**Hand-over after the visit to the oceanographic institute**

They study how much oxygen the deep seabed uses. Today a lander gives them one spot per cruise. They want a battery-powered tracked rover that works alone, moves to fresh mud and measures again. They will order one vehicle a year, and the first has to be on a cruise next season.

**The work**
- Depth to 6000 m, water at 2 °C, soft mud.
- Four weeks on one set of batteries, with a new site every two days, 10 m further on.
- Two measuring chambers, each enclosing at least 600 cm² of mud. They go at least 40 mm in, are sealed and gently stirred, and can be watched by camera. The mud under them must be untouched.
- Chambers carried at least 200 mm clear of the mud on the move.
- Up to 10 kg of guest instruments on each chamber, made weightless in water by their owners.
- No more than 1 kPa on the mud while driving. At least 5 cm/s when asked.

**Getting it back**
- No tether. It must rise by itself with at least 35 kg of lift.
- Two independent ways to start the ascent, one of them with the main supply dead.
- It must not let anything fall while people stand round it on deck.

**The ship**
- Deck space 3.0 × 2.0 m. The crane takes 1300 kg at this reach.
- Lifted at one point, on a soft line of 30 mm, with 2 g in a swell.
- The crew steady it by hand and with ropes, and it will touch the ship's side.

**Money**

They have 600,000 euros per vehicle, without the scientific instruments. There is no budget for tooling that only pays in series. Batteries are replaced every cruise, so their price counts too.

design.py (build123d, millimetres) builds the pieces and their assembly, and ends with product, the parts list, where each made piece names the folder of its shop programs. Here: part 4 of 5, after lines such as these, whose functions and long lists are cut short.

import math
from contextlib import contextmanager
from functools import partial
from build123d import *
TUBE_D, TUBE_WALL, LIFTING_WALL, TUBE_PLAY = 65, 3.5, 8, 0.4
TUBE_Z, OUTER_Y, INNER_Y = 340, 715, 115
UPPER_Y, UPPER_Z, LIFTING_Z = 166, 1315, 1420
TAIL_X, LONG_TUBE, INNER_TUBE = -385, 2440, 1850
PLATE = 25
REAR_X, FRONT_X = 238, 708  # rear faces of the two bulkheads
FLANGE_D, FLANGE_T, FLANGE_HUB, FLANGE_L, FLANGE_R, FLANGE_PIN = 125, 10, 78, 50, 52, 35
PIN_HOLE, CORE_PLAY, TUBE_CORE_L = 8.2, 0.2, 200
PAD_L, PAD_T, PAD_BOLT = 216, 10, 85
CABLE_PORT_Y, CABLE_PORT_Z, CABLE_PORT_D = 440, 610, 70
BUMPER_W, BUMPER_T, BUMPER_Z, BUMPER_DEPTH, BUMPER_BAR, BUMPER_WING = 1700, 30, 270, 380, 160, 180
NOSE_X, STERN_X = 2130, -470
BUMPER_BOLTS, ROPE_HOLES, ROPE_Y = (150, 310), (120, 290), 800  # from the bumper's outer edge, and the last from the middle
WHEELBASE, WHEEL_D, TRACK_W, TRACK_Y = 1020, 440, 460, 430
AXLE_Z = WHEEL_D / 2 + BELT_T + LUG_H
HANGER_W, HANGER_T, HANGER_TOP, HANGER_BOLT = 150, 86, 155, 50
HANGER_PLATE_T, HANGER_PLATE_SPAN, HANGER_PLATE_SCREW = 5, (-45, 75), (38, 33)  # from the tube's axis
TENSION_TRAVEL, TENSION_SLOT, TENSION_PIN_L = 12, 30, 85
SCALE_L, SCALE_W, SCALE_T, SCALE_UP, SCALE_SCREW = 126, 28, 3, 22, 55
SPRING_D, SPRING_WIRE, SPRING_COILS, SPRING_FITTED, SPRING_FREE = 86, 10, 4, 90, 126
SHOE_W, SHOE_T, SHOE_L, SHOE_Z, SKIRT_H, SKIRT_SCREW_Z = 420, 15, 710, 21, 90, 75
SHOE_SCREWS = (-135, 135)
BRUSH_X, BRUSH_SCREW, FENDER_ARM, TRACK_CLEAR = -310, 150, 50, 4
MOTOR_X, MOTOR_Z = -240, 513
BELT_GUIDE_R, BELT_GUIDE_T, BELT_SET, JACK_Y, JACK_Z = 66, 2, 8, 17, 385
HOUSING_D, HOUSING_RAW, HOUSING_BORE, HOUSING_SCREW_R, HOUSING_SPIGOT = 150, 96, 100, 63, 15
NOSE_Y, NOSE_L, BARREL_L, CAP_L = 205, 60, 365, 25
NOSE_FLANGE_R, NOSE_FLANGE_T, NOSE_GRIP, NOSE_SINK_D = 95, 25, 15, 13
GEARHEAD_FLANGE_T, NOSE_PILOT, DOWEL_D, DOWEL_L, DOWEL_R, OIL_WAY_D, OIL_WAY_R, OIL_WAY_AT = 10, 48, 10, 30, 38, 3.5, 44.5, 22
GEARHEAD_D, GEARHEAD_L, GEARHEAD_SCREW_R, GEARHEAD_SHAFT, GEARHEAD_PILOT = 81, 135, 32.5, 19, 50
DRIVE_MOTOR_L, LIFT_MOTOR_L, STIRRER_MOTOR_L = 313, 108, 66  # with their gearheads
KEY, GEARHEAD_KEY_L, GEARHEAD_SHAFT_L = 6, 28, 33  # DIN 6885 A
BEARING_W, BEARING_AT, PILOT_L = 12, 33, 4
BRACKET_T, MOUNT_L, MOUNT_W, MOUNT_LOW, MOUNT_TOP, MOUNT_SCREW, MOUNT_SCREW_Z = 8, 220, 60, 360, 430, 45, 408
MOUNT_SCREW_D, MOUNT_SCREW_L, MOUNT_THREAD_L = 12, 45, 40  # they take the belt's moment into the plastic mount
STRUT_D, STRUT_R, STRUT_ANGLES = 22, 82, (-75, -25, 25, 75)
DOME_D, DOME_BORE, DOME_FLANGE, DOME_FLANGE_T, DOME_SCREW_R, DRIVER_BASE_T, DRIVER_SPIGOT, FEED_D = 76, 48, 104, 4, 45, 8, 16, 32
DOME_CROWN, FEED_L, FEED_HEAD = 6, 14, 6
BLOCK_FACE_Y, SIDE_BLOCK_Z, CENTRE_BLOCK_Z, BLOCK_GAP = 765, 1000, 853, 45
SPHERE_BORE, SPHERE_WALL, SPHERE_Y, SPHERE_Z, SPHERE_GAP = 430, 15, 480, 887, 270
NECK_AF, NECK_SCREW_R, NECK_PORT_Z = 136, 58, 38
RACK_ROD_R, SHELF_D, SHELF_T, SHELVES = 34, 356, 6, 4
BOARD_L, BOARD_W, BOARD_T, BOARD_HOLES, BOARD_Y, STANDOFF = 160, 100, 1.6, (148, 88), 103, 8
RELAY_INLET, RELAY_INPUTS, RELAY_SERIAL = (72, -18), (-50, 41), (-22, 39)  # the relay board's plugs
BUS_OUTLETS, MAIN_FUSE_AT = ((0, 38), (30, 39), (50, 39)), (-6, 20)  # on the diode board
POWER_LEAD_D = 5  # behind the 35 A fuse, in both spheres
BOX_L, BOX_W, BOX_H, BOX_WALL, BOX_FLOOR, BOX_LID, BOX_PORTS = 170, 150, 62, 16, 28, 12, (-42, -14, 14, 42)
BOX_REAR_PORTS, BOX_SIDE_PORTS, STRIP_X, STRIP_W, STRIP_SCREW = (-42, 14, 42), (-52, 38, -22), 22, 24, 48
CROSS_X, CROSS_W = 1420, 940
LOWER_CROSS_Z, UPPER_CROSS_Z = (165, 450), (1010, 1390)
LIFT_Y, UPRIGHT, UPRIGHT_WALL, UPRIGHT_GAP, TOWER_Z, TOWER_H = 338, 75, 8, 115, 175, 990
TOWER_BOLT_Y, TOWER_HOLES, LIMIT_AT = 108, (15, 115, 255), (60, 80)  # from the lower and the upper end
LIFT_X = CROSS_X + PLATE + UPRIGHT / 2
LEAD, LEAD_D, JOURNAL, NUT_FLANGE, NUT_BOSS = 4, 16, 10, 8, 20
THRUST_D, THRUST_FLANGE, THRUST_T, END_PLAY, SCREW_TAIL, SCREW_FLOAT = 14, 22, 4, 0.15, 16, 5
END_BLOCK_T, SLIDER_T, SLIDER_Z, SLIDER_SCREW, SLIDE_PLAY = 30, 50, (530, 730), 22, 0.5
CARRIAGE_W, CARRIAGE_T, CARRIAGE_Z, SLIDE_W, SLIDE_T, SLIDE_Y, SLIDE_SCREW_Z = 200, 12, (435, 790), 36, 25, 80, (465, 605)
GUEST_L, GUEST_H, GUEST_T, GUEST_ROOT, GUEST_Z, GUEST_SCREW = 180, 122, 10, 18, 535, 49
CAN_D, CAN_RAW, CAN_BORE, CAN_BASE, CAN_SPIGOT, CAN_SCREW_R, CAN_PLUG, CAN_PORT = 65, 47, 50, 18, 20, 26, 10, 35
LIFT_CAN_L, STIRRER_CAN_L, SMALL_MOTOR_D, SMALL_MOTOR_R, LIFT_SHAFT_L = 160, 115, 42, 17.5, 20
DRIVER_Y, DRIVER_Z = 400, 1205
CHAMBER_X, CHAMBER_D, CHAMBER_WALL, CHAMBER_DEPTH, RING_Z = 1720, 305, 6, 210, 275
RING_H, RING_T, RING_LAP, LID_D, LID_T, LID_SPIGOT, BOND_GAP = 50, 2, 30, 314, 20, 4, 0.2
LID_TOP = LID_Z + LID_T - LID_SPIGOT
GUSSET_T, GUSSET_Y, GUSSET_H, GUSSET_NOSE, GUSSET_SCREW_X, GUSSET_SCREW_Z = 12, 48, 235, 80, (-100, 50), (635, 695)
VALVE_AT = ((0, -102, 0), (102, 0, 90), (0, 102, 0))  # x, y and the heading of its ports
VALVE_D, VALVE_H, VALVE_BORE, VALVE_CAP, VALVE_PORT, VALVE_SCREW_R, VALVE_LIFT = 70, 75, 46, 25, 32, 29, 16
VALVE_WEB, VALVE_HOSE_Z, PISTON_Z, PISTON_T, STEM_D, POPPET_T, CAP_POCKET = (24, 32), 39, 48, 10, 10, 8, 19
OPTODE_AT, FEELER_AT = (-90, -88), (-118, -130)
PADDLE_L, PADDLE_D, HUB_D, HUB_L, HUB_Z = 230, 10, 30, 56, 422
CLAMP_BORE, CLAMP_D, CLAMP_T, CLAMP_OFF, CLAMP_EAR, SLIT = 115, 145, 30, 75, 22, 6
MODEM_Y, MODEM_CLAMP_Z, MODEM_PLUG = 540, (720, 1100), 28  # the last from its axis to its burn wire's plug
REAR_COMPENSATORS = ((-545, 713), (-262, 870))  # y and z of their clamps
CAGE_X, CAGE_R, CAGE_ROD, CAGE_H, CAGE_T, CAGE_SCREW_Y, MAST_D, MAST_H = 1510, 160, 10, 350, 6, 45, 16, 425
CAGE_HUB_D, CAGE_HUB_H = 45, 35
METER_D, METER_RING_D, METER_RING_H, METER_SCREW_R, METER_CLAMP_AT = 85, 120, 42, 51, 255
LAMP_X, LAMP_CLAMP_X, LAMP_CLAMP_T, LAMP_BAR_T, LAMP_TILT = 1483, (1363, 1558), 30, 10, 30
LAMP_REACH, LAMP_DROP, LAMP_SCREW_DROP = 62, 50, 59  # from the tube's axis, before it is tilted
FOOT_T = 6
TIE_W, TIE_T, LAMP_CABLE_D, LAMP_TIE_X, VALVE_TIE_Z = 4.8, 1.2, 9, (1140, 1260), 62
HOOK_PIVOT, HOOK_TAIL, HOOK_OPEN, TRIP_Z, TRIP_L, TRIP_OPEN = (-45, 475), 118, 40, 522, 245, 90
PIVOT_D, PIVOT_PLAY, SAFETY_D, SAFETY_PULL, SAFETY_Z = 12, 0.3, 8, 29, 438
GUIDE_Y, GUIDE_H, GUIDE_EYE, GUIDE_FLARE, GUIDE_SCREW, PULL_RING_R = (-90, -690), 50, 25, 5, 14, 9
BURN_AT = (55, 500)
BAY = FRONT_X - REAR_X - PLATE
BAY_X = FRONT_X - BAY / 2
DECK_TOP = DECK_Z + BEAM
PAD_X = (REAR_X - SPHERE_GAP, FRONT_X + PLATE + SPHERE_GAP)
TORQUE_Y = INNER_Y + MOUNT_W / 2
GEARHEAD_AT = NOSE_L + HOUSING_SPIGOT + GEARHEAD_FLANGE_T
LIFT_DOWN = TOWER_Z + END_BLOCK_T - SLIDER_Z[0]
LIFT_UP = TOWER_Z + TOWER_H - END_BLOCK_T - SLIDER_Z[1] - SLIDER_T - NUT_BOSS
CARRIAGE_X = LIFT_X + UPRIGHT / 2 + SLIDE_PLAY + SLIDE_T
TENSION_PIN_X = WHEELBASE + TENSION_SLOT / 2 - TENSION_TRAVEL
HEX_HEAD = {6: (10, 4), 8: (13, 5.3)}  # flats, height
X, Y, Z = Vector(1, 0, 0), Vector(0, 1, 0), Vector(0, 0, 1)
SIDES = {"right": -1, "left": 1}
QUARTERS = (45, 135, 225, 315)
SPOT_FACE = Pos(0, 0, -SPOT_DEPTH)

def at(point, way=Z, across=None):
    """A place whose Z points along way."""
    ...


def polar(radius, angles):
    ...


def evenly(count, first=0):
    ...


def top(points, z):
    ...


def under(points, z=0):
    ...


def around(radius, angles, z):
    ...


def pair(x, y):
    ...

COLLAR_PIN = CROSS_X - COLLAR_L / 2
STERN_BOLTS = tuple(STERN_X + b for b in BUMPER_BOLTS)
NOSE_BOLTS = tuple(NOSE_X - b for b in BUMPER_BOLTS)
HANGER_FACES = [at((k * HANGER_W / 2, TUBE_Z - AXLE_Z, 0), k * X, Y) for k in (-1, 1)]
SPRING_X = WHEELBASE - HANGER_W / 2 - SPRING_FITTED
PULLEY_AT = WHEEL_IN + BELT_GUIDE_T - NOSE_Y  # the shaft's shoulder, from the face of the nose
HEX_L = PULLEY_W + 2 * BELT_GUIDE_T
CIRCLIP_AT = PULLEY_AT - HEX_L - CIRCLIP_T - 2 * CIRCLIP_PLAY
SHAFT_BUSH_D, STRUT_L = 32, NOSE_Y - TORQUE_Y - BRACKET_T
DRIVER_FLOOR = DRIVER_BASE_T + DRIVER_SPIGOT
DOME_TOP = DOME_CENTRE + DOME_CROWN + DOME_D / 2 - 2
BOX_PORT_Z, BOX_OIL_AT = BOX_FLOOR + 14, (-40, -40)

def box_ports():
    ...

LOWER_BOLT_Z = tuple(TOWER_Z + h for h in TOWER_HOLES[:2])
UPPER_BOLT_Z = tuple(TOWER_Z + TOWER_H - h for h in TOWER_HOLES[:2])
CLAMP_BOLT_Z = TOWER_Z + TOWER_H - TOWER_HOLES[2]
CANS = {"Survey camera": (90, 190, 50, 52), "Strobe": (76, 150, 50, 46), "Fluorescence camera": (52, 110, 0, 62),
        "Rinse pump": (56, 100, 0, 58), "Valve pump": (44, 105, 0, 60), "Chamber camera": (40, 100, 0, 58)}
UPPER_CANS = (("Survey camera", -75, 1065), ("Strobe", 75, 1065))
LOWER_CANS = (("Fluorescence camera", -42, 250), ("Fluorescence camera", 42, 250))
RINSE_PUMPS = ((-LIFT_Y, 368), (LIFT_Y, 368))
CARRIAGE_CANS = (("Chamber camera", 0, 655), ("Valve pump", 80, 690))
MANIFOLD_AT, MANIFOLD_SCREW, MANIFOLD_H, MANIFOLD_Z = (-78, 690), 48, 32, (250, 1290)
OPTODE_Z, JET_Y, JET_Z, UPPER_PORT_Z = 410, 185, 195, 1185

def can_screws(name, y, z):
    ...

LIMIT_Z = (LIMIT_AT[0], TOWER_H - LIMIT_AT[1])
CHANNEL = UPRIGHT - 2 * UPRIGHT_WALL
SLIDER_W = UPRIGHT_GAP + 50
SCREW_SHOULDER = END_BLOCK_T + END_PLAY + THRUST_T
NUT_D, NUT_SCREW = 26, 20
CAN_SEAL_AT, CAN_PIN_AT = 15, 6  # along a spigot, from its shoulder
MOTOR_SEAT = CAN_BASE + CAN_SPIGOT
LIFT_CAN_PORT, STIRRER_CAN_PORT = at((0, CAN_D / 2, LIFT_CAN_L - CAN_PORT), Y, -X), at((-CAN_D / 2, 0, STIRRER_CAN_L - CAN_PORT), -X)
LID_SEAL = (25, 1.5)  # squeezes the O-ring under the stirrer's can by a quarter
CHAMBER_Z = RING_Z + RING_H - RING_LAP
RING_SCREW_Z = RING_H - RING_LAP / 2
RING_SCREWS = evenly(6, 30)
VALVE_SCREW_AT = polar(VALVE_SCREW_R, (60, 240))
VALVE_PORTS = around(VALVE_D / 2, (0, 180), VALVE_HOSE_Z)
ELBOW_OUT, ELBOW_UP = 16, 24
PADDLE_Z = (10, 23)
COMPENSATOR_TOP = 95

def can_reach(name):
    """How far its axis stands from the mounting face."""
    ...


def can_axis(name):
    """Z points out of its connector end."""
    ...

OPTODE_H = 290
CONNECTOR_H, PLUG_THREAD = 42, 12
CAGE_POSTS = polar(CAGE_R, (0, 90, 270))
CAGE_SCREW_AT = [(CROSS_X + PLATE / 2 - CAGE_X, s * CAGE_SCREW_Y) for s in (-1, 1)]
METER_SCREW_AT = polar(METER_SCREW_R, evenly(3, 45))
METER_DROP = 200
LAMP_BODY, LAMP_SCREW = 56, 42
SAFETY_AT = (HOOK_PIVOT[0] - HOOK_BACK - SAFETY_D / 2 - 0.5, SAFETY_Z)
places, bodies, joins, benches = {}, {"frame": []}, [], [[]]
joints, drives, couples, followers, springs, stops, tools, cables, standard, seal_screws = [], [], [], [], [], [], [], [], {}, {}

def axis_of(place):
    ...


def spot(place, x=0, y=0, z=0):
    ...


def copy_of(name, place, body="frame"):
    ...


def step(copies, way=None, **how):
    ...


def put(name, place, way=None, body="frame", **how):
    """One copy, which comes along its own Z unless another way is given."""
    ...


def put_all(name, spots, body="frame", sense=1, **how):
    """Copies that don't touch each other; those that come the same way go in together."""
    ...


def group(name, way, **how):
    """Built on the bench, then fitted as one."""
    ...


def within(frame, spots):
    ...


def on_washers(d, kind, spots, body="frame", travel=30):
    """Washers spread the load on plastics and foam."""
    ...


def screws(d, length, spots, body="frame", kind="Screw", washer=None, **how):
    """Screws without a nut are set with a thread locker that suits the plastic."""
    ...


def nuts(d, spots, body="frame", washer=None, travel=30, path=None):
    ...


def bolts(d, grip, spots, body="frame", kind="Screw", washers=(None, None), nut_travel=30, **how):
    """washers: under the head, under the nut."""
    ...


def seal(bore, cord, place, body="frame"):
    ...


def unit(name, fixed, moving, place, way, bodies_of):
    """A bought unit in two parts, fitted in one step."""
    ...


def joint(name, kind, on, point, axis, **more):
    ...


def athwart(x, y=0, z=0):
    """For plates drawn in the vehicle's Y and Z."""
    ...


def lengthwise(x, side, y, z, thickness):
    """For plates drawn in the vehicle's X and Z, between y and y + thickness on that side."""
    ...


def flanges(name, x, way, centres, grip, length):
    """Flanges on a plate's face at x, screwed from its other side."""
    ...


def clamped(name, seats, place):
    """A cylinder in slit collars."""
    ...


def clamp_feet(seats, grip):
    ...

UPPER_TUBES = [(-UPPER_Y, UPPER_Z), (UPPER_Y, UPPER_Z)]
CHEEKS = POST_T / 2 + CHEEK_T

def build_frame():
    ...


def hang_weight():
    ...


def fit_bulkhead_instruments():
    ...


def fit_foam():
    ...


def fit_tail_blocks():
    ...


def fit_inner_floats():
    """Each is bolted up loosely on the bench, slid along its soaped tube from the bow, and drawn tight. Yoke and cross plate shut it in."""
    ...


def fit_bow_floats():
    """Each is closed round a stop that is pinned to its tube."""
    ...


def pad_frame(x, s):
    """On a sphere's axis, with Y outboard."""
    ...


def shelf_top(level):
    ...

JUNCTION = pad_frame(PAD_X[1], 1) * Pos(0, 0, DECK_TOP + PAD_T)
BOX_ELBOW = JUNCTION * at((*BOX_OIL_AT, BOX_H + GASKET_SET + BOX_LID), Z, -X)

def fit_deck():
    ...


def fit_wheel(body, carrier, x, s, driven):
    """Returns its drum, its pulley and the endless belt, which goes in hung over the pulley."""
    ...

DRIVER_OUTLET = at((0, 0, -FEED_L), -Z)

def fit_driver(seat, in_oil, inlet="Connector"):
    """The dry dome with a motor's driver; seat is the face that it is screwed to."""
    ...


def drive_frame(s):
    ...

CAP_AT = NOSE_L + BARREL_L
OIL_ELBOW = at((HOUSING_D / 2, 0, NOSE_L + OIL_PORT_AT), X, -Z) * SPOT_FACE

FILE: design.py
def fit_mount(name, y, inward):
    """It comes along the tube, until its jack screw meets the hanger's plate."""
    with group(name, -X):
        put("Drive mount", at((MOTOR_X, y, MOUNT_TOP), -Z, -inward * X))
        screws(8, 70, [athwart(-HANGER_W / 2 - HANGER_PLATE_T - HEX_HEAD[8][1], y - inward * JACK_Y, JACK_Z)], kind="Hex screw")
    screws(MOUNT_SCREW_D, MOUNT_SCREW_L, [at((MOTOR_X + k * MOUNT_SCREW, y + inward * (MOUNT_W / 2 + BRACKET_T), MOUNT_SCREW_Z), inward * Y) for k in (-1, 1)])


def fit_drive(side, s):
    """The unit comes from outboard, its bare shaft through the belt's loop. Pulley and torque bracket follow from inboard.
    Returns the motor's two parts and its pulley."""
    nose, shaft = drive_frame(s), f"{side} drive shaft"
    face = nose * Pos(0, 0, GEARHEAD_AT - GEARHEAD_FLANGE_T)
    standard["Dowel"] = f"ISO2338 {DOWEL_D}x{DOWEL_L}"
    with group(f"{side} drive", None, path=[[0, 0, 14], [0, s * 80, 0], [-300, 0, 0]]):
        housing = put("Drive nose", nose)
        joins.append([put("Lip seal 25x40x7", nose, -s * Y), housing, "press"])
        rings = [copy_of(name, nose * Pos(0, 0, BEARING_AT), body) for name, body in (("Bearing outer", "frame"), ("Bearing inner", shaft))]
        step(rings, s * Y)
        put("Bearing spacer", nose * Pos(0, 0, BEARING_AT + BEARING_W))
        with group(f"{side} gear motor", s * Y):
            motor = unit("Drive motor", "", " output", nose * Pos(0, 0, GEARHEAD_AT), None, ("frame", shaft))
            with group(f"{side} gearhead flange", -s * Y, travel=GEARHEAD_SHAFT_L + 5):
                flange = put("Gearhead flange", face)
                joins.extend([pin, flange, "press"] for pin in put_all("Dowel", within(face, under(polar(DOWEL_R, evenly(4)), GEARHEAD_FLANGE_T))))
            screws(6, 25, within(face, under(polar(GEARHEAD_SCREW_R, QUARTERS))), kind="Flat screw")
            spindle = put("Drive shaft", nose, -s * Y, shaft)
        joins.append([rings[1], spindle, "press"])
        seal(95, 3, nose * Pos(0, 0, NOSE_L + 7))
        put("Drive barrel", nose * Pos(0, 0, NOSE_L))
        screws(6, 35, on_washers(6, "plain", within(nose, under(polar(HOUSING_SCREW_R, QUARTERS), NOSE_L - NOSE_GRIP)), travel=NOSE_L), travel=NOSE_L + 35)
        put("Elbow", nose * OIL_ELBOW)
        with group(f"{side} drive cap", s * Y):
            put("Drive cap", nose * Pos(0, 0, CAP_AT))
            seal(95, 3, nose * Pos(0, 0, CAP_AT - 7))
        screws(6, 45, within(nose, top(polar(HOUSING_SCREW_R, QUARTERS), CAP_AT + CAP_L)), washer="plain")
        fit_driver(nose * Pos(0, 0, CAP_AT + CAP_L), True, "Hose connector" if s < 0 else "Connector")
        screws(5, 25, within(nose, top(polar(DOME_SCREW_R, evenly(4)), CAP_AT + CAP_L + DRIVER_BASE_T + DOME_FLANGE_T)))
        put("Ring bracket", lengthwise(MOTOR_X, s, OUTER_Y - MOUNT_W / 2 - BRACKET_T, MOTOR_Z, BRACKET_T), s * Y, travel=DOME_TOP + CONNECTOR_H)
        fit_mount(f"{side} outer mount", s * OUTER_Y, -s)
        put("Belt guide", nose * Pos(0, 0, PULLEY_AT - BELT_GUIDE_T), -s * Y, shaft, travel=STRUT_L)
    pinion = put("Motor pulley", nose * Pos(0, 0, PULLEY_AT - HEX_L + BELT_GUIDE_T), -s * Y, shaft, travel=STRUT_L)
    put("Belt guide", nose * Pos(0, 0, PULLEY_AT - HEX_L), -s * Y, shaft, travel=STRUT_L)
    joins.append([put("Retaining ring", nose * Pos(0, 0, CIRCLIP_AT), body=shaft, in_place="opened"), spindle, "snap"])
    put_all("Drive strut", within(nose, under(polar(STRUT_R, STRUT_ANGLES))))
    with group(f"{side} torque bracket", -s * Y):
        bracket = put("Torque bracket", lengthwise(MOTOR_X, s, TORQUE_Y, MOTOR_Z, BRACKET_T))
        joins.append([put("Shaft bush", nose * Pos(0, 0, -STRUT_L)), bracket, "press"])
    screws(8, 80, within(nose, under(polar(STRUT_R, STRUT_ANGLES), TORQUE_Y - NOSE_Y)))
    fit_mount(f"{side} inner mount", s * INNER_Y, s)
    bolts(8, MOUNT_TOP - TUBE_Z + TUBE_D / 2, top([(x, s * INNER_Y) for x in STERN_BOLTS], MOUNT_TOP), washers=("wide", None))
    joint(shaft, "hinge", "frame", nose.position, Y)
    return motor, pinion


def fit_track(side, s):
    tensioner, wheel, idler = f"{side} tensioner", f"{side} track", f"{side} idler"
    for y, out in ((s * INNER_Y, -s), (s * OUTER_Y, s)):
        hanger = at((0, y, AXLE_Z), out * Y, -out * X)
        put("Tube core", athwart(sum(STERN_BOLTS) / 2, y, TUBE_Z), -X, travel=2 * TUBE_CORE_L)
        with group(f"drive hanger at {y}", -X, travel=HANGER_W - TAIL_X):
            put("Drive hanger", hanger)
            for face in within(hanger, HANGER_FACES):
                put("Hanger plate", face)
                screws(6, 20, within(face, top(pair(*HANGER_PLATE_SCREW), HANGER_PLATE_T)))
        bolts(8, HANGER_T, within(hanger, under([(k * HANGER_BOLT, TUBE_Z - AXLE_Z) for k in (-1, 1)], -HANGER_T / 2)), kind="Flat screw", washers=(None, "plain"))
        reach = TAIL_X + (LONG_TUBE if out == s else INNER_TUBE) - FRONT_X
        put("Spring sleeve", athwart(FRONT_X + PLATE, y, TUBE_Z), travel=reach)
        spring = put("Tension spring", athwart(SPRING_X, y, TUBE_Z), travel=reach)
        springs.append({"copy": spring, "from": ["frame", [SPRING_X, y, TUBE_Z]], "to": [tensioner, [SPRING_X + SPRING_FITTED, y, TUBE_Z]]})
        slider = put("Idler hanger", Pos(WHEELBASE, 0, 0) * hanger, X, tensioner, travel=reach)
        pin = put("Spring pin", at((TENSION_PIN_X, y - out * TENSION_PIN_L / 2, TUBE_Z), out * Y))
        joins.append([pin, f"{'Outer' if out == s else 'Inner'} tube-{1 + (s > 0)}", "press"])
    scale = Pos(WHEELBASE, 0, 0) * hanger * Pos(0, TUBE_Z - AXLE_Z + SCALE_UP, HANGER_T / 2)
    put("Tension scale", scale, body=tensioner)
    screws(4, 12, within(scale, top(pair(SCALE_SCREW, 0), SCALE_T)), tensioner)
    joint(tensioner, "slide", "frame", (WHEELBASE, s * OUTER_Y, TUBE_Z), X, range=[-TENSION_TRAVEL, 0])
    drum, pulley, belt = fit_wheel(wheel, "frame", 0, s, True)
    front, _, _ = fit_wheel(idler, tensioner, WHEELBASE, s, False)
    put("Pressure plate", Pos(BAY_X, s * TRACK_Y, SHOE_Z), -Z)
    for k in (-1, 1):
        skirt = at((BAY_X, s * TRACK_Y + k * SHOE_W / 2, SHOE_Z), k * Y, -k * X)
        put("Track skirt", skirt, -Z)
        screws(8, 35, within(skirt, top([(j * (BAY + PLATE) / 2, SKIRT_SCREW_Z - SHOE_Z) for j in (-1, 1)], SHOE_T)), washer="plain")
        screws(6, 30, within(skirt, top([(x, SHOE_T / 2) for x in SHOE_SCREWS], SHOE_T)), washer="plain")
    track = put("Track", at((0, s * TRACK_Y, AXLE_Z), -Y), in_place="wound")
    motor, pinion = fit_drive(side, s)
    stops.extend([{"joint": tensioner, "at": -TENSION_TRAVEL, "between": [slider, pin]}, {"joint": tensioner, "at": 0, "between": [front, track]}])
    couples.extend([{"follows": idler, "drive": wheel, "between": [front, drum], "belt": track},
                    {"follows": f"{side} drive shaft", "drive": wheel, "between": [pinion, pulley], "belt": belt}])
    # The gearhead bears 120 N m for good and 180 briefly; times 3 for the belt, less its losses. 18 deg/s is 7 cm/s.
    drives.append({"joint": wheel, "by": motor, "rated": 340, "peak": 510, "speed": 18})


def fit_rear_bumper(side, s):
    with group(f"{side} rear bumper", None, path=[[-40, 0, 0], [0, 0, -BUMPER_Z]]):
        put("Rear bumper", at((STERN_X, 0, BUMPER_Z + max(-s, 0) * BUMPER_T), s * Z))
        put("Brush", Pos(BRUSH_X, s * TRACK_Y, BUMPER_Z + BUMPER_T))
        screws(8, 50, under([(BRUSH_X, s * TRACK_Y + k * BRUSH_SCREW) for k in (-1, 1)], BUMPER_Z))
        put("Bumper saddle", Pos(sum(STERN_BOLTS) / 2, s * OUTER_Y, BUMPER_Z + BUMPER_T))
    bolts(8, MOUNT_TOP - BUMPER_Z, under([(x, s * OUTER_Y) for x in STERN_BOLTS], BUMPER_Z), washers=("plain", "wide"))


def fit_front_bumper():
    with group("front bumper", -Z):
        put("Front bumper", at((NOSE_X, 0, BUMPER_Z), Z, -X))
        put_all("Bumper saddle", top([(sum(NOSE_BOLTS) / 2, s * OUTER_Y) for s in (-1, 1)], BUMPER_Z + BUMPER_T))
    bolts(8, TUBE_Z + TUBE_D / 2 - BUMPER_Z, under([(x, s * OUTER_Y) for x in NOSE_BOLTS for s in (-1, 1)], BUMPER_Z), washers=("plain", None))


def fit_can(name, seat, body="frame"):
    put(name, seat, body=body)
    screws(5, 16, within(seat, top(can_screws(name, 0, 0), FOOT_T)), body)


def fit_manifold(seat, body="frame"):
    put("Manifold", seat, body=body)
    screws(5, 16, within(seat, top(pair(0, MANIFOLD_SCREW), FOOT_T)), body)


LOWER_MANIFOLD, UPPER_MANIFOLD, OUTSIDE_OPTODE = (at((CROSS_X, 0, z), -X) for z in (*MANIFOLD_Z, OPTODE_Z))


def fit_cross_plates():
    with group("lower cross plate", X):
        put("Lower cross plate", athwart(CROSS_X))
        flanges("Tube collar", CROSS_X, -X, [(s * INNER_Y, TUBE_Z) for s in (-1, 1)], PLATE, 45)
        for name, y, z in LOWER_CANS:
            fit_can(name, athwart(CROSS_X + PLATE, y, z))
        for y, z in RINSE_PUMPS:
            fit_can("Rinse pump", at((CROSS_X, y, z), -X))
        fit_manifold(LOWER_MANIFOLD)
        put("Optode", OUTSIDE_OPTODE)
    screws(8, 40, top([(COLLAR_PIN, s * INNER_Y) for s in (-1, 1)], TUBE_Z + FLANGE_D / 2), washer="plain")
    with group("upper cross plate", X, travel=NOSE_X - CROSS_X):
        put("Upper cross plate", athwart(CROSS_X))
        flanges("Tube collar", CROSS_X, -X, UPPER_TUBES, PLATE, 45)
        for name, y, z in UPPER_CANS:
            fit_can(name, athwart(CROSS_X + PLATE, y, z))
        fit_manifold(UPPER_MANIFOLD)
        for s in (-1, 1):
            seat = at((CROSS_X, s * DRIVER_Y, DRIVER_Z), -X)
            fit_driver(seat, False)
            screws(5, 30, within(seat, top(polar(DOME_SCREW_R, evenly(4)), DRIVER_BASE_T + DOME_FLANGE_T)))
    screws(8, 40, top([(COLLAR_PIN, y) for y, _ in UPPER_TUBES], UPPER_Z + FLANGE_D / 2), washer="plain")


def fit_motor_can(name, tube, length, seat, case, output, turn=0):
    """A gear motor in its oil-filled can. Returns the motor's two parts."""
    with group(f"{output} motor", Z):
        base = put("Can base", seat, body=case)
        joins.append([put("Lip seal 10x19x7", seat, -Z, case), base, "press"])
        motor = unit(name, "", " output", seat * Pos(0, 0, MOTOR_SEAT), Z, (case, output))
        screws(4, 40, within(seat, under(pair(SMALL_MOTOR_R, 0), 6)), case, "Seal screw")
        seal(45.5, 2.5, seat * Pos(0, 0, CAN_BASE + CAN_SEAL_AT), case)
        put(tube, seat * Pos(0, 0, CAN_BASE) * Rot(Z=turn), body=case)
        plug = seat * Pos(0, 0, CAN_BASE + length)
        with group(f"{output} plug", Z):
            put("Can plug", plug, body=case)
            seal(45.5, 2.5, plug * Pos(0, 0, -CAN_SEAL_AT), case)
            put("Connector", plug * Pos(0, 0, CAN_PLUG), body=case)
        screws(4, 16, [seat * p for z in (CAN_PIN_AT, length - CAN_PIN_AT) for p in around(CAN_D / 2, (45, 225), CAN_BASE + z)], case)
    return motor


def fit_valve(name, seat, carriage, last):
    with group(name, Z):
        cylinder = put("Valve body", seat, body=carriage)
        with group(name + " piston", Z):
            piston = put("Valve piston", seat, body=name)
            seal(41.5, 2.5, seat * Pos(0, 0, PISTON_Z + PISTON_T / 2), name)
        poppet = put("Valve poppet", seat, -Z, name)
        washer = put("Valve washer", seat, -Z, name)
        screws(4, 16, within(seat, under([(0, 0)])), name)
        spring = put("Valve spring", seat * Pos(0, 0, PISTON_Z + PISTON_T), body=carriage)
        put("Valve cap", seat * Pos(0, 0, VALVE_H), body=carriage)
        joins.append([put("Valve tie", seat * Pos(0, 0, VALVE_TIE_Z), body=carriage, in_place="tied"), cylinder, "tie"])
        for fitting, port in zip(("Elbow", "Port plug" if last else "Elbow"), within(seat, VALVE_PORTS)):
            put(fitting, port * SPOT_FACE, body=carriage)
    screws(5, 110, within(seat, under(VALVE_SCREW_AT, -LID_T)), carriage, "Seal screw")
    joint(name, "slide", carriage, seat.position, Z, range=[0, VALVE_LIFT])
    springs.append({"copy": spring, "from": [name, list(spot(seat, z=PISTON_Z + PISTON_T))], "to": [carriage, list(spot(seat, z=VALVE_H + CAP_POCKET))]})
    stops.extend([{"joint": name, "at": VALVE_LIFT, "between": [poppet, cylinder]}, {"joint": name, "at": 0, "between": [washer, f"Chamber lid-{len(places['Chamber lid'])}"]}])
    # 0.95 bar from the pump, 1.2 at most, on the 46 mm piston. The spring shuts it with 65 N and asks 100 N when open.
    drives.append({"joint": name, "by": [cylinder, piston], "rated": 150, "peak": 190, "speed": 2})


def fit_chamber(side, s, carriage):
    lid, stirrer = Pos(CHAMBER_X, s * LIFT_Y, LID_TOP), f"{side} stirrer"
    with group(f"{side} chamber", -Z):
        cover = put("Chamber lid", lid, body=carriage)
        for k, (x, y, heading) in enumerate(VALVE_AT, 1):
            fit_valve(f"{side} valve {k}", lid * Pos(x, y) * Rot(Z=heading), carriage, k == 1)
        seal(21, 2, lid * Pos(0, 0, -LID_SEAL[1] / 2), carriage)
        motor = fit_motor_can("Stirrer motor", "Stirrer can", STIRRER_CAN_L, lid, carriage, stirrer)
        put("Bladder", lid * Pos(0, 0, CAN_BASE) * STIRRER_CAN_PORT * SPOT_FACE, body=carriage)
        screws(5, 30, within(lid, under(pair(0, CAN_SCREW_R), -LID_T)), carriage, "Seal screw")
        hub = Pos(CHAMBER_X, s * LIFT_Y, HUB_Z)
        with group(f"{side} paddle", -Z):
            boss = put("Stirrer hub", hub, body=stirrer)
            for angle, z in zip((0, 90), PADDLE_Z):
                joins.append([put("Stirrer rod", hub * at((0, 0, z), (*polar(1, [angle])[0], 0), Z), body=stirrer), boss, "glue"])  # solvent cement
        screws(5, 10, within(hub, around(JOURNAL / 2 - 0.5 + 10, [0], HUB_L - 10)), stirrer, "Set screw")
        put("Optode", lid * Pos(*OPTODE_AT), body=carriage)
        wall = put("Chamber tube", Pos(CHAMBER_X, s * LIFT_Y, CHAMBER_Z), -Z, carriage)
        joins.append([wall, cover, "glue"])  # solvent cement
        ring = Pos(CHAMBER_X, s * LIFT_Y, RING_Z + RING_H) * Rot(X=180)
        edge = put("Cutting ring", ring, body=carriage)
        joins.append([edge, wall, "glue"])  # bedded in polyurethane sealant, as are its screws
        screws(4, 8, within(ring, around(CHAMBER_D / 2 + BOND_GAP + RING_T, RING_SCREWS, RING_H - RING_SCREW_Z)), carriage)
        put("Sediment switch", lid * Pos(*FEELER_AT, LID_SPIGOT - LID_T), -Z, carriage)
    screws(5, 35, within(lid, under([(x, k * GUSSET_Y) for x in GUSSET_SCREW_X for k in (-1, 1)], -LID_T)), carriage, "Seal screw")
    joint(stirrer, "hinge", carriage, hub.position, Z)
    drives.append({"joint": stirrer, "by": motor, "rated": 1.5, "peak": 3, "speed": 36})  # 6 rpm
    tools.append({"on": edge, "at": [CHAMBER_X, s * LIFT_Y, RING_Z], "payload_kg": 10})


def lift_elbow(s):
    return at((LIFT_X, s * (LIFT_Y - CAN_D / 2), TOWER_Z + TOWER_H + CAN_BASE + LIFT_CAN_L - CAN_PORT), -s * Y, -X) * SPOT_FACE


def fit_lift(side, s):
    tower, carriage, screw = Pos(LIFT_X, s * LIFT_Y, 0), f"{side} lift", f"{side} lead screw"
    head = TOWER_Z + TOWER_H
    joint(carriage, "slide", "frame", spot(tower, z=SLIDER_Z[1]), Z, range=[LIFT_DOWN, LIFT_UP])
    joint(screw, "hinge", "frame", spot(tower, z=head), Z)
    with group(f"{side} tower", X):
        spindle = copy_of("Lead screw", tower * Pos(0, 0, TOWER_Z), screw)
        nut = copy_of("Lead nut", tower * Pos(0, 0, SLIDER_Z[1] + SLIDER_T), carriage)
        step([spindle, nut])
        put("Slider", tower * Pos(0, 0, SLIDER_Z[1]), -Z, carriage)
        screws(5, 20, within(tower, top(pair(0, NUT_SCREW), SLIDER_Z[1] + SLIDER_T + NUT_FLANGE)), carriage)
        lower = put("Slider", tower * Pos(0, 0, SLIDER_Z[0]), -Z, carriage)
        put_all("Magnet", [tower * at((0, -s * SLIDER_W / 2, z + SLIDER_T / 2), -s * Y) for z in SLIDER_Z], carriage)
        put("Thrust sleeve", tower * Pos(0, 0, TOWER_Z), -Z, screw, travel=SCREW_SHOULDER + SCREW_TAIL + 5)
        stops.append({"joint": carriage, "at": LIFT_DOWN, "between": [lower, put("Foot block", tower * Pos(0, 0, TOWER_Z), -Z, travel=SCREW_SHOULDER + SCREW_TAIL)]})
        nuts(10, within(tower, under([(0, 0)], TOWER_Z - END_PLAY)), screw, "plain")
        stops.append({"joint": carriage, "at": LIFT_UP, "between": [nut, put("Screw block", tower * Pos(0, 0, head - END_BLOCK_T))]})
        motor = fit_motor_can("Lift motor", "Lift can", LIFT_CAN_L, tower * Pos(0, 0, head), "frame", screw, 90 + 90 * s)
        put("Elbow", lift_elbow(s))
        screws(5, 40, within(tower, under(pair(0, CAN_SCREW_R), head - END_BLOCK_T)))
        for k in (-1, 1):
            upright = tower * Pos(0, k * (UPRIGHT_GAP / 2 + UPRIGHT), TOWER_Z) * Rot(Z=90 + 90 * k)
            with group(f"{side} upright {k}", k * Y):
                channel = put("Upright", upright)
                for z in (LOWER_BOLT_Z[1], UPPER_BOLT_Z[1], CLAMP_BOLT_Z):
                    joins.append([put("Channel spacer", tower * athwart(-CHANNEL / 2, k * TOWER_BOLT_Y, z), -k * Y, travel=UPRIGHT), channel, "glue"])  # epoxy
            if k == -s:
                put_all("Limit switch", [upright * at((0, 0, z), -Y) for z in LIMIT_Z])
    front = LIFT_X + UPRIGHT / 2
    bolts(8, UPRIGHT + PLATE, [athwart(front, s * LIFT_Y + k * TOWER_BOLT_Y, z) for k in (-1, 1) for z in LOWER_BOLT_Z + UPPER_BOLT_Z], washers=(None, "plain"))
    seat = at((CROSS_X + PLATE - CLAMP_OFF, s * LIFT_Y, CLAMP_BOLT_Z), Z, Y)
    with group(f"{side} compensator", s * Y):
        clamped("Compensator", [seat], seat)
    screws(8, 100, clamp_feet([seat], UPRIGHT))
    plate = athwart(CARRIAGE_X, s * LIFT_Y)
    with group(f"{side} carriage", X):
        put("Carriage plate", plate, body=carriage)
        put_all("Slide strip", within(plate, top(pair(SLIDE_Y, 0), -SLIDE_T)), carriage, -1)
        screws(6, 25, within(plate, top([(k * SLIDE_Y, z) for k in (-1, 1) for z in SLIDE_SCREW_Z], CARRIAGE_T)), carriage, "Flat screw")
        bracket = plate * Pos(s * SLIDE_Y, GUEST_Z, CARRIAGE_T) * Rot(Z=90 - 90 * s)
        put("Guest bracket", bracket, body=carriage)
        screws(6, 35, within(bracket, top(pair(0, GUEST_SCREW), GUEST_T)), carriage)
        for k in (-1, 1):
            put("Gusset", at((CHAMBER_X, s * LIFT_Y + k * GUSSET_Y, LID_TOP), -Y), X, carriage)
        screws(5, 25, within(plate, under([(k * GUSSET_Y, z) for k in (-1, 1) for z in GUSSET_SCREW_Z])), carriage)
        for name, y, z in CARRIAGE_CANS:
            fit_can(name, plate * Pos(y, z, CARRIAGE_T), carriage)
        fit_manifold(plate * Pos(*MANIFOLD_AT, CARRIAGE_T), carriage)
    screws(8, 30, within(plate, top([(k * SLIDER_SCREW, z + SLIDER_T / 2) for k in (-1, 1) for z in SLIDER_Z], CARRIAGE_T)), carriage, "Flat screw")
    fit_chamber(side, s, carriage)
    couples.append({"follows": screw, "drive": carriage, "ratio": -360 / LEAD, "between": [spindle, nut], "unit": True})
    # 2 N m, 3 at most, at 75 rpm on the 4 mm lead; 21% efficient with its plain thrust face. The screw holds by itself.
    drives.append({"joint": carriage, "by": motor, "rated": 650, "peak": 980, "speed": 5})


LAMP_AIM = Pos(0, -OUTER_Y, TUBE_Z) * Rot(X=-LAMP_TILT)  # under the right tower, at the bed below the cameras
LAMP = LAMP_AIM * at((LAMP_X, LAMP_REACH, -LAMP_DROP), -Y)
CAGE = Pos(CAGE_X, 0, UPPER_CROSS_Z[1])


def fit_lamp():
    for x in LAMP_CLAMP_X:
        joins.append([put("Lamp clamp", LAMP_AIM * athwart(x), travel=NOSE_X - x), "Outer tube-1", "clamp"])
    with group("lamp", axis_of(LAMP_AIM * Rot(X=180)), travel=110):
        put("Blue lamp", LAMP)
        put("Lamp bar", LAMP * Pos(0, 0, -LAMP_BAR_T), -axis_of(LAMP))
        screws(5, 20, within(LAMP, under(pair(LAMP_SCREW, 0), -LAMP_BAR_T)))
    heads = [LAMP_AIM * at((x + LAMP_CLAMP_T / 2, -CLAMP_EAR, -LAMP_SCREW_DROP), -Y) for x in LAMP_CLAMP_X]
    bolts(8, CLAMP_EAR + LAMP_REACH + LAMP_BAR_T, heads, washers=("plain", "plain"))
    for x in LAMP_TIE_X:
        joins.append([put("Cable tie", at((x, -OUTER_Y, TUBE_Z), -X, -Y), in_place="tied"), "Outer tube-1", "tie"])


def fit_current_meter():
    with group("cage", Z):
        base = put("Cage base", CAGE)
        rods = put_all("Cage rod", within(CAGE, top(CAGE_POSTS, 0)))
        mast = put("Cage mast", CAGE * Pos(-CAGE_R, 0))
        joins.extend([rod, base, "weld"] for rod in rods + [mast])  # TIG
    screws(8, 25, within(CAGE, top(CAGE_SCREW_AT, CAGE_T)))
    put("Meter ring", CAGE * Pos(0, 0, CAGE_T))
    put("Current meter", CAGE * Pos(0, 0, CAGE_T + METER_RING_H))
    screws(5, 55, within(CAGE, top(METER_SCREW_AT, CAGE_T + METER_RING_H + 8)))
    screws(6, 20, within(CAGE, around(METER_D / 2 + 20, [METER_CLAMP_AT], CAGE_T + METER_RING_H / 2)))  # its tip takes up the meter's play
    with group("cage top", Z, travel=MAST_H - CAGE_H + CAGE_HUB_H + 5):
        put("Cage hub", CAGE * Pos(0, 0, CAGE_H - CAGE_HUB_H))
        put("Cage top", CAGE * Pos(0, 0, CAGE_H))
        screws(5, 16, [CAGE * Pos(0, 0, CAGE_H + CAGE_T)])
    screws(5, 16, within(CAGE, top(CAGE_POSTS, CAGE_H + CAGE_T)))
    joins.append([put("Flasher", CAGE * Pos(-CAGE_R, 0, MAST_H)), mast, "glue"])


def with_travel(steps, boxes):
    """Where no travel is named, a piece or group comes in over its own length."""
    reached = []
    for entry in steps:
        if "group" in entry:
            boxes["@" + entry["group"]] = with_travel(entry["steps"], boxes)
            continue
        reached += [p for copy in entry["put"] for p in boxes[copy]]
        if "from" in entry:
            along = [p.dot(Vector(entry["from"])) for p in boxes[entry["put"][0]]]
            entry.setdefault("travel", round(max(along) - min(along)) + 5)
    return reached


def build():
    build_frame()
    hang_weight()
    fit_bulkhead_instruments()
    fit_foam()
    fit_deck()
    fit_tail_blocks()
    for side, s in SIDES.items():
        fit_track(side, s)
        fit_rear_bumper(side, s)
    fit_inner_floats()
    fit_cross_plates()
    for side, s in SIDES.items():
        fit_lift(side, s)
    fit_lamp()
    fit_front_bumper()
    fit_bow_floats()
    fit_current_meter()
    run_cables()


# ---------------------------------------------------------------- Cables, hoses and ropes

RED, GREEN, BLUE, DARK, OIL, CLEAR_HOSE, ROPE = "#c8321e plastic", "#46c850 plastic", "#1d6fd0 plastic", "black rubber", "#a9ab62 plastic", "#d9dccd plastic", "#e2a62a plastic"

def lay(d, finish, way, body="frame", fixed=0, bend=10):
    """Rounds the corners of way over up to bend diameters. Its first fixed corners stay on the frame."""
    way = [Vector(p) for p in way]
    legs = [b - a for a, b in zip(way, way[1:])]
    room = [leg.length if k in (0, len(legs) - 1) else leg.length / 2 for k, leg in enumerate(legs)]
    through = [(0, way[0], legs[0])]
    for k in range(1, len(legs)):
        run = min(room[k - 1], room[k], bend * d)
        through += [(k, way[k] - legs[k - 1].normalized() * run, legs[k - 1]), (k, way[k] + legs[k].normalized() * run, legs[k])]
    through.append((len(legs), way[-1], legs[-1]))
    through = [t for k, t in enumerate(through) if k == 0 or (t[1] - through[k - 1][1]).length > 0.5]
    cables.append({"d": d, "finish": finish, "through": [["frame" if k < fixed else body, [round(v, 2) for v in point], [round(v, 3) for v in heading.normalized()]]
                                                         for k, point, heading in through]})


def out_of(place, height, lead):
    """The tip of a fitting on its own Z, and a corner further out."""
    return [spot(place, z=height), spot(place, z=height + lead)]


def into(place, height, lead):
    return out_of(place, height, lead)[::-1]


def barb(elbow, lead):
    return out_of(elbow * at((0, 0, ELBOW_OUT), X), ELBOW_UP, lead)


def can_plug(name, seat, lead):
    return into(seat * can_axis(name), CANS[name][1] / 2 + 16, lead)


def neck_port(x, s, heading):
    return Pos(x, s * SPHERE_Y, DECK_TOP + PAD_T) * around(NECK_AF / 2, [heading], NECK_PORT_Z)[0]


def main_port(heading, lead):
    return out_of(neck_port(PAD_X[1], -1, heading), CONNECTOR_H, lead)


def box_port(k, lead):
    return out_of(JUNCTION * box_ports()[k], CONNECTOR_H, lead)


def through_bulkhead(x, s, u, v, sense=-1):
    """Straight through a cable port, u and v off its middle."""
    return [(x + PLATE / 2 - k * sense * 55, s * CABLE_PORT_Y + u, CABLE_PORT_Z + v) for k in (1, -1)]


def wire_driver(seat, outlet, motor_lead):
    """outlet: how far the feedthrough or connector stands out of the stem."""
    lay(4, DARK, [spot(seat, z=DRIVER_BASE_T + DOME_TOP - PLUG_THREAD), spot(seat, 0, 0, DRIVER_FLOOR + 20), spot(seat, 0, 12, DRIVER_FLOOR + 12)])
    lay(6, DARK, [spot(seat, z=DRIVER_FLOOR + 5), spot(seat * DRIVER_OUTLET, z=-PLUG_THREAD)])
    lay(8, DARK, [spot(seat * DRIVER_OUTLET, z=outlet), *motor_lead], bend=4)
    return seat, DRIVER_BASE_T + DOME_TOP + CONNECTOR_H


def wire_motor_can(seat, can, motor, body="frame"):
    lay(5, DARK, [spot(seat, z=CAN_BASE + can + CAN_PLUG - PLUG_THREAD), spot(seat, z=MOTOR_SEAT + motor)], body)
    return seat, CAN_BASE + can + CAN_PLUG + CONNECTOR_H


ON_BOARD, OVER_BOARD, ON_MODULE = STANDOFF + BOARD_T, 24, 22


def module_end(frame, level, side, along):
    """From the middle of a rack to the face of a boxed unit."""
    return [spot(frame, along, y, shelf_top(level) + ON_MODULE) for y in (0, side * (BOARD_Y - 38))]


def board_end(frame, level, side, along, plug=None):
    """From the middle of a rack to a board's near edge, where its row of plugs is, or over it to another plug."""
    z = shelf_top(level) + ON_BOARD
    if not plug:
        return [spot(frame, along, 0, z + 6), spot(frame, along, side * (BOARD_Y - BOARD_W / 2), z)]
    x, y = side * plug[0], side * (BOARD_Y + plug[1])
    return [spot(frame, along, 0, z + OVER_BOARD), spot(frame, along, side * RACK_ROD_R * 1.5, z + OVER_BOARD), spot(frame, x, y, z + OVER_BOARD), spot(frame, x, y, z)]


def riser(x, s, heading, end, d=3, finish=DARK):
    """From a port of the neck, up through the middle of the rack."""
    port = neck_port(x, s, heading)
    foot = spot(port, z=10 - NECK_AF / 2)
    lay(d, finish, [spot(port, z=-PLUG_THREAD), foot, (foot.X, foot.Y, end[0].Z - 40), *end], bend=3)


def link(start, end, finish=RED):
    level = abs(start[0].Z - end[0].Z) < 1
    lay(3, finish, [*start[:0:-1], *end[1:]] if level else [*start[::-1], *end], bend=4)


def wire_electronics_sphere():
    frame = pad_frame(PAD_X[1], -1)
    converter, server, computer = (partial(module_end, frame, level, side) for level, side in ((0, -1), (0, 1), (2, -1)))
    board_30v, board_12v = (partial(board_end, frame, 1, side) for side in (-1, 1))
    riser(PAD_X[1], -1, 120, board_30v(-9, RELAY_INLET), POWER_LEAD_D, RED)  # battery: the power line
    ports = {120: [converter(-9)],  # battery: the computer's line
             180: [board_30v(-6), computer(-6)],  # right drive
             300: [board_30v(-3)],  # lamp
             60: [board_30v(3), board_12v(3)],  # power trunk
             0: [board_12v(6), board_30v(6, RELAY_INPUTS), server(6), computer(-3)],  # right carriage
             240: [board_30v(9, RELAY_INPUTS), server(9), computer(3)]}  # data trunk
    for heading, ends in ports.items():
        for end in ends:
            riser(PAD_X[1], -1, heading, end)
    inlet, outlet = (neck_port(PAD_X[1], -1, heading) for heading in (120, 60))
    lay(3, RED, [spot(inlet, z=-PLUG_THREAD), spot(inlet, z=-NECK_AF / 2), spot(outlet, z=-PLUG_THREAD)], bend=6)  # the modem's own fused line
    link(converter(0), board_12v(0, RELAY_INLET))
    link(converter(13), computer(13))
    link(board_12v(-7), server(-7))  # on the cameras' channel
    link(server(16), computer(16), BLUE)
    for board in (board_30v, board_12v):
        link(computer(9), board(9, RELAY_SERIAL), BLUE)


def wire_battery_sphere():
    frame, level = pad_frame(PAD_X[0], 1), SHELVES - 1
    for along, plug, d in zip((4, 9, 13), BUS_OUTLETS, (POWER_LEAD_D, 3, 3)):
        riser(PAD_X[0], 1, 300, board_end(frame, level, -1, along, plug), d, RED)
    for k in range(level):
        along, z = 5 * k - 10, shelf_top(k) + 30
        lay(4, RED, [spot(frame, 0, -42.4, z), spot(frame, along, 0, z), *board_end(frame, level, -1, along)], bend=3)


def wire_junction_box():
    face = STRIP_X + STRIP_W / 2
    for port in box_ports():
        start, inside = spot(port, z=-PLUG_THREAD), spot(port, z=-BOX_WALL - 8)
        side = math.copysign(1, start.X)
        if abs(start.Y) < BOX_W / 4 + 10:
            way = [(side * face, start.Y * 6 / 7, BOX_PORT_Z)]
        elif abs(start.X) < face:
            way = [(start.X, -39.5, BOX_PORT_Z)]
        else:
            way = [(side * (face + 16), -28, BOX_PORT_Z), (side * face, -28, BOX_PORT_Z)]
        lay(4, DARK, [spot(JUNCTION, *p) for p in (start, inside, *way)])
    for y, finish in ((-4, RED), (4, BLUE)):  # the trunks' cores to the far strip
        lay(5, finish, [spot(JUNCTION, k * (STRIP_X - STRIP_W / 2), y, BOX_FLOOR + 12) for k in (-1, 1)])


def wire_deck():
    gap = REAR_X - BLOCK_GAP / 2
    lay(14, RED, [*out_of(neck_port(PAD_X[0], 1, 300), CONNECTOR_H, 70), (gap, 240, 700), (gap, 60, 800), (gap, -120, 1120), (gap, -570, 1140), (190, -580, 950),
                  (100, -425, 830), (100, -425, 605), *through_bulkhead(REAR_X, -1, 12, -10, 1), (430, -590, 572), (590, -590, 572),
                  *through_bulkhead(FRONT_X, -1, 12, -10, 1), (850, -340, 603), *main_port(120, 45)[::-1]])
    domes = {}
    for s in (-1, 1):
        nose = drive_frame(s)
        domes[s] = into(*wire_driver(nose * Pos(0, 0, CAP_AT + CAP_L), FEED_HEAD, [spot(nose, z=GEARHEAD_AT + DRIVE_MOTOR_L)]), 55)
    (level_y, level_z), (upright_y, upright_z) = REAR_COMPENSATORS
    nipple = Vector(REAR_X - CLAMP_OFF, level_y - COMPENSATOR_TOP, level_z)
    hose = [(160, -790, 520), (20, -810, 460), (-140, -830, 505), *domes[-1]]
    lay(19, OIL, [nipple, nipple - Y * 110, *hose])
    lay(12, GREEN, [*main_port(180, 40), *through_bulkhead(FRONT_X, -1, -12, 8), (600, -615, 600), (410, -615, 590), *through_bulkhead(REAR_X, -1, -12, 8),
                    (150, -620, 610), (160, -770, 625), *hose])
    lay(12, GREEN, [*box_port(5, 30), *through_bulkhead(FRONT_X, 1, 14, -14), (620, 455, 575), (350, 455, 575), *through_bulkhead(REAR_X, 1, 14, -14),
                    (130, 660, 585), (-100, 825, 530), *domes[1]])
    # Oil for the wiring, and for the two drive housings. Hoses that share a nipple meet at a tee, and a cable drawn beside a hose runs inside it
    lay(16, OIL, [nipple, nipple - Y * 80, (170, -730, 880), (gap, -690, 1080), (gap, -400, 1090), (gap, -100, 980), (gap - 10, 260, 760), (110, 400, 680), (110, 428, 598),
                  *through_bulkhead(REAR_X, 1, -12, -12, 1), (350, 428, 575), (620, 428, 575), *through_bulkhead(FRONT_X, 1, -12, -12, 1), *barb(BOX_ELBOW, 70)[::-1]])
    vent = Vector(REAR_X - CLAMP_OFF, upright_y, upright_z + COMPENSATOR_TOP)
    for s in (-1, 1):
        lay(12, OIL, [*barb(drive_frame(s) * OIL_ELBOW, 200), (-290, s * 215, 635), (-120, s * 215, 635), (40, s * 215, 525), (gap, s * 215, 525), (gap, -90, 580),
                      (gap, -90, 1060), (gap, -200, 1075), vent + Z * 95, vent], bend=5)
    lay(8, DARK, [*box_port(6, 20), (FRONT_X + PLATE + CLAMP_OFF, MODEM_Y, 607), (FRONT_X + PLATE + CLAMP_OFF, MODEM_Y, MODEM_CLAMP_Z[0] - 60)])
    link_x, link_z = BAY_X + BURN_AT[0], BURN_AT[1] - 4
    plug = Vector(FRONT_X + PLATE + CLAMP_OFF, MODEM_Y - MODEM_PLUG, MODEM_CLAMP_Z[0] - 60)
    for start, s in ((box_port(4, 25), -1), ([plug, plug - Z * 35], 1)):  # the modem's lead keeps out of the junction box
        y = s * (CHEEKS + 7)
        lay(6, DARK, [*start, (770, CABLE_PORT_Y + 6 * s, 625), (660, CABLE_PORT_Y + 6 * s, 625), (655, s * 40, 640), (650, s * 40, 465), (600, y, 465), (link_x + 12, y, 465)])
        lay(1.5, BLUE, [(link_x, y, link_z), (link_x, y, link_z + 16)])  # its burn wire
    over = TRIP_Z + 13.5  # a nylon cord ties the two wires over the lever: it insulates them from it and from each other, and either frees it
    lay(3, WHITE, [(link_x, y, link_z + 16), (link_x, y, over), (link_x, -y, over), (link_x, -y, link_z + 16)], bend=3)
    lay(14, GREEN, [*main_port(60, 50), (1090, -100, 570), (975, 190, 607), *box_port(7, 60)[::-1]])
    lay(12, GREEN, [*main_port(240, 45), (835, -600, 615), (810, -450, 660), (900, -290, 645), (1020, -150, 610), (1010, 190, 615), *box_port(9, 60)[::-1]])
    tied = -OUTER_Y - (TUBE_D + LAMP_CABLE_D + 0.4) / 2
    lay(LAMP_CABLE_D, BLUE, [*main_port(300, 60), (1150, -720, 600), (1110, -770, 470), (LAMP_TIE_X[0] - 36, tied, TUBE_Z), (LAMP_TIE_X[0] + 36, tied, TUBE_Z), (LAMP_TIE_X[1] + 30, tied, TUBE_Z),
                             (1345, -790, 350), *into(LAMP, 55, 62)])


def wire_cross_plates():
    low, high = MANIFOLD_Z
    rear, front = CROSS_X - 16, CROSS_X + PLATE
    lay(10, BLUE, [*box_port(0, 50), (1300, 60, 600), (1310, 45, low), spot(LOWER_MANIFOLD, z=MANIFOLD_H + 50), spot(LOWER_MANIFOLD, z=MANIFOLD_H)])
    lay(10, GREEN, [*box_port(2, 110), (1250, 60, 800), (1330, 0, 1100), spot(UPPER_MANIFOLD, z=MANIFOLD_H + 55), spot(UPPER_MANIFOLD, z=MANIFOLD_H)])
    lay(6, DARK, [*out_of(OUTSIDE_OPTODE, OPTODE_H, 40), (1090, -20, 280), (1300, -10, low - 20), (CROSS_X - MANIFOLD_H, -10, low - 20)])

    def from_above(y, z):
        return [(rear - 8, y, high - 38), (rear - 8, y, z), (front + 22, y, z)]

    for s, (name, y, z), (big, yb, zb) in zip((-1, 1), LOWER_CANS, UPPER_CANS):
        def from_below(x):
            return [(x, s * 12, low + 38), (x, s * 12, low + 65), (x, s * 36, 370), (x, s * 36, 490)]

        lay(6, DARK, [*from_below(rear), *can_plug(name, athwart(front, y, z), 170)])
        lay(6, DARK, [*from_below(rear - 10), *can_plug("Rinse pump", at((CROSS_X, *RINSE_PUMPS[s > 0]), -X), 70)])
        lay(6, DARK, [*from_above(s * 8, UPPER_PORT_Z - 10), *can_plug(big, athwart(front, yb, zb), 20)])
        switch = s * (LIFT_Y - UPRIGHT_GAP / 2 - UPRIGHT - 18)
        lay(5, DARK, [*from_below(rear + 8), (LIFT_X, s * 130, 490), (LIFT_X, s * 130, TOWER_Z + LIMIT_Z[0]), (LIFT_X, switch, TOWER_Z + LIMIT_Z[0])])
        z = TOWER_Z + LIMIT_Z[1]
        lay(5, DARK, [*from_above(s * 14, UPPER_PORT_Z + 4), (LIFT_X, s * 155, UPPER_PORT_Z), (LIFT_X, s * 155, z), (LIFT_X, switch, z)])
        pump = spot(at((CROSS_X, *RINSE_PUMPS[s > 0]), -X) * can_axis("Rinse pump"), z=3 - CANS["Rinse pump"][1] / 2)
        lay(12, CLEAR_HOSE, [pump, pump - Z * 80, (1320, s * JET_Y, JET_Z), (1520, s * JET_Y, JET_Z), (1555, s * (JET_Y + 15), JET_Z + 35)])  # rinse jet
        motor = wire_motor_can(Pos(LIFT_X, s * LIFT_Y, TOWER_Z + TOWER_H), LIFT_CAN_L, LIFT_MOTOR_L)
        bow = LIFT_X + 45
        dome = wire_driver(at((CROSS_X, s * DRIVER_Y, DRIVER_Z), -X), CONNECTOR_H, [(bow, s * DRIVER_Y, DRIVER_Z), (bow, s * DRIVER_Y, spot(motor[0], z=motor[1] + 30).Z), *into(*motor, 30)])
        feed = [*box_port(3, 70), (1240, 420, 900)] if s > 0 else [*box_port(8, 50), (1200, -100, 620), (1290, -250, 760), (1245, -340, 940)]
        lay(10, GREEN, [*feed, *into(*dome, 60)])
        vent = Vector(CROSS_X + PLATE - CLAMP_OFF, s * LIFT_Y, CLAMP_BOLT_Z + COMPENSATOR_TOP)
        lay(12, OIL, [*barb(lift_elbow(s), 85), (1370, s * 335, 1260), (1235, s * 360, 1190), (1245, s * 350, 1090), vent + Z * 90, vent], bend=4)
    lay(6, DARK, [*from_above(0, UPPER_PORT_Z + 12), *into(CAGE * at((0, 0, CAGE_T + METER_RING_H), -Z), METER_DROP, 41)])


def wire_carriage(side, s):
    body, y = f"{side} lift", s * LIFT_Y
    plate, lid = athwart(CARRIAGE_X + CARRIAGE_T, y), Pos(CHAMBER_X, y, LID_TOP)
    manifold = plate * Pos(*MANIFOLD_AT)
    inlet = spot(manifold, -6, 38, 22)
    feed = [*(main_port(0, 110) if s < 0 else box_port(1, 90)), (1280, s * 190, 660), (1540, s * 165, 720)]
    lay(12, GREEN, [*feed, (1770, s * 170, 790), (1760, s * 230, 930), (1630, inlet.Y, 990), inlet + Z * 200, inlet], body, len(feed))  # slack for the whole stroke

    def branch(u, v, lead):
        return out_of(manifold * Pos(u, v), MANIFOLD_H, lead)

    lay(6, GREEN, [*branch(-12, 28, 25), spot(lid, -120, -125, 300), spot(lid, -30, -135, 370), *into(lid * Pos(*OPTODE_AT), OPTODE_H, 75)], body)
    lay(8, GREEN, [*branch(12, 28, 25), spot(lid, -110, -20, 330), *into(*wire_motor_can(lid, STIRRER_CAN_L, STIRRER_MOTOR_L, body), 170)], body)
    lay(5, DARK, [spot(manifold, -18, -20, 16), spot(manifold, -55, -20, 16), *into(lid * Pos(*FEELER_AT, LID_SPIGOT - LID_T), 24, 90)], body)
    for (name, u, z), v in zip(CARRIAGE_CANS, (8, 24)):
        lay(6, DARK, [spot(manifold, 12, 38, v), spot(manifold, 12, 110 + v, v), *can_plug(name, plate * Pos(u, z), 85)], body)
    # The pump works the three valves in series
    name, u, z = CARRIAGE_CANS[1]
    pump = spot(plate, u, z - 25, can_reach(name) + CANS[name][0] / 2 - 1.5)
    elbows = [[lid * Pos(x, v) * Rot(Z=heading) * e * SPOT_FACE for e in VALVE_PORTS] for x, v, heading in VALVE_AT]
    lay(12, CLEAR_HOSE, [pump, *barb(elbows[2][1], 97)[::-1]], body)
    for a, b in ((elbows[2][0], elbows[1][0]), (elbows[1][1], elbows[0][0])):
        lay(12, CLEAR_HOSE, [*barb(a, 85), *barb(b, 85)[::-1]], body)


def tie_ropes():
    top_z, low_z = BUMPER_Z + BUMPER_T, BUMPER_Z - 60
    for edge, way, drop in ((STERN_X, 1, 45), (NOSE_X, -1, 15)):
        for y in (-ROPE_Y, ROPE_Y):
            a, b = (edge + way * x for x in ROPE_HOLES)
            knot = ((a + b) / 2 + 20, y, drop)
            lay(14, ROPE, [knot, (a - way * 35, y, drop + 60), (a, y, low_z), (a, y, top_z + 45), (b, y, top_z + 45), (b, y, low_z), (b + way * 35, y, drop + 60), knot], bend=12)
    x, knot = BAY_X + SAFETY_AT[0], GUIDE_Y[1] - PLATE - 20
    loop = [(x + u, knot - v, SAFETY_Z) for u, v in ((0, 0), (24, 40), (0, 75), (-24, 40), (0, 0))]
    lay(5, DARK, [(x, -CHEEKS - 3 * PULL_RING_R, SAFETY_Z), *loop], "safety pin")  # the safety pin's lanyard; a line from the deck is slipped through its loop
    r = TUBE_D / 2 + 17
    eye = (BAY_X, 0, LIFTING_Z + 190)
    lay(30, "#d8d2c0 plastic", [eye, (BAY_X, -r - 4, LIFTING_Z + 50), (BAY_X, -r, LIFTING_Z - r), (BAY_X, r, LIFTING_Z - r), (BAY_X, r + 4, LIFTING_Z + 50), eye])  # eye of the lifting line


def run_cables():
    wire_electronics_sphere()
    wire_battery_sphere()
    wire_junction_box()
    wire_deck()
    wire_cross_plates()
    for side, s in SIDES.items():
        wire_carriage(side, s)
    tie_ropes()


# ---------------------------------------------------------------- Bill of materials

TITANIUM, POLYETHYLENE, ACETAL, LAMINATE, STAINLESS = "titanium grade 2", "HDPE", "acetal (POM)", "phenolic laminate", "stainless steel 316"
TITANIUM_ALLOY = "Ti-6Al-4V, grade 5"  # the spheres and the drive shafts
BLACK, WHITE, GREY, OLIVE, YELLOW, ORANGE = "#17181b plastic", "#eceeee plastic", "#85898e plastic", "#686c45 plastic", "#eaa90c paint", "#ee6a30 plastic"
MADE = [
    (POLYETHYLENE, BLACK, "Rear bulkhead, Front bulkhead, Front bumper, Rear bumper, Bumper saddle, Drive hanger, Idler hanger, Drive drum, Idler drum, Wheel disc, "
                          "Pressure plate, Track skirt, Track guard, Lower cross plate, Upper cross plate, Lamp clamp, Beacon holder, Lanyard guide"),
    (POLYETHYLENE, WHITE, "Deck pad, Float shim, Sphere band, Instrument clamp, Slide strip"),
    (TITANIUM, "titanium", "Outer tube, Inner tube, Upper tube, Lifting tube, Tube flange, Yoke, Yoke bush, Yoke block, Deck cleat, Cleat bush, Axle, Motor pulley, Belt guide, "
                           "Drive shaft, Ring bracket, Torque bracket, Drive strut, Driver base, Driver dome, Sphere neck, Stay, Stay tab, Beacon strap, "
                           "Release cheek, Release post, Release hook, Trip lever, Wheel pulley, Hanger plate"),
    (TITANIUM, "#6b5b47 paint", "Cutting ring"),
    (TITANIUM, "#55575d paint", "Sphere top, Sphere bottom"),
    (STAINLESS, "#e3c52b paint", "Cage base, Cage top, Cage rod, Cage mast"),
    (STAINLESS, "stainless steel", "Pivot sleeve, Band sleeve, Thrust sleeve, Guard button"),
    ("stainless steel 304", "stainless steel", "Tension spring, Valve spring"),
    ("mild steel S235", "#7a4424 paint", "Weight plate, Weight eye"),
    ("aluminium 6061-T6", "aluminium", "Rack leg, Rack spacer, Gearhead flange"),
    (LAMINATE, OLIVE, "Deck beam, Top beam, Deck core, Top core, Threaded core, Upright, Lamp bar, Guest bracket"),
    (ACETAL, BLACK, "Tube collar, Outer bush, Inner bush, Drive nose, Drive barrel, Drive cap, Bearing spacer, Junction box, Screw block, Can base, Can plug, "
                    "Foot block, Valve body, Valve cap, Float stop, Tension scale"),
    (ACETAL, WHITE, "Shaft bush, Slider, Valve piston, Valve poppet, Eye liner"),
    (ACETAL, "#e3c52b plastic", "Meter ring, Cage hub"),
    ("PVC", GREY, "Drive mount, Spring sleeve, Block spacer, Tube core, Channel spacer, Carriage plate, Rack shelf, Steady shelf"),
    ("PVC", WHITE, "Tail sleeve, Stirrer hub, Stirrer rod"),
    ("acrylic", "clear", "Chamber lid, Chamber tube, Gusset, Lift can, Stirrer can, Junction lid"),
    ("rubber NBR", "black rubber", "Junction gasket, Valve washer, Float liner"),
    ("foam", "black rubber", "Pack cushion"),
    ("FR4", "green", "Relay board, Diode board"),
]
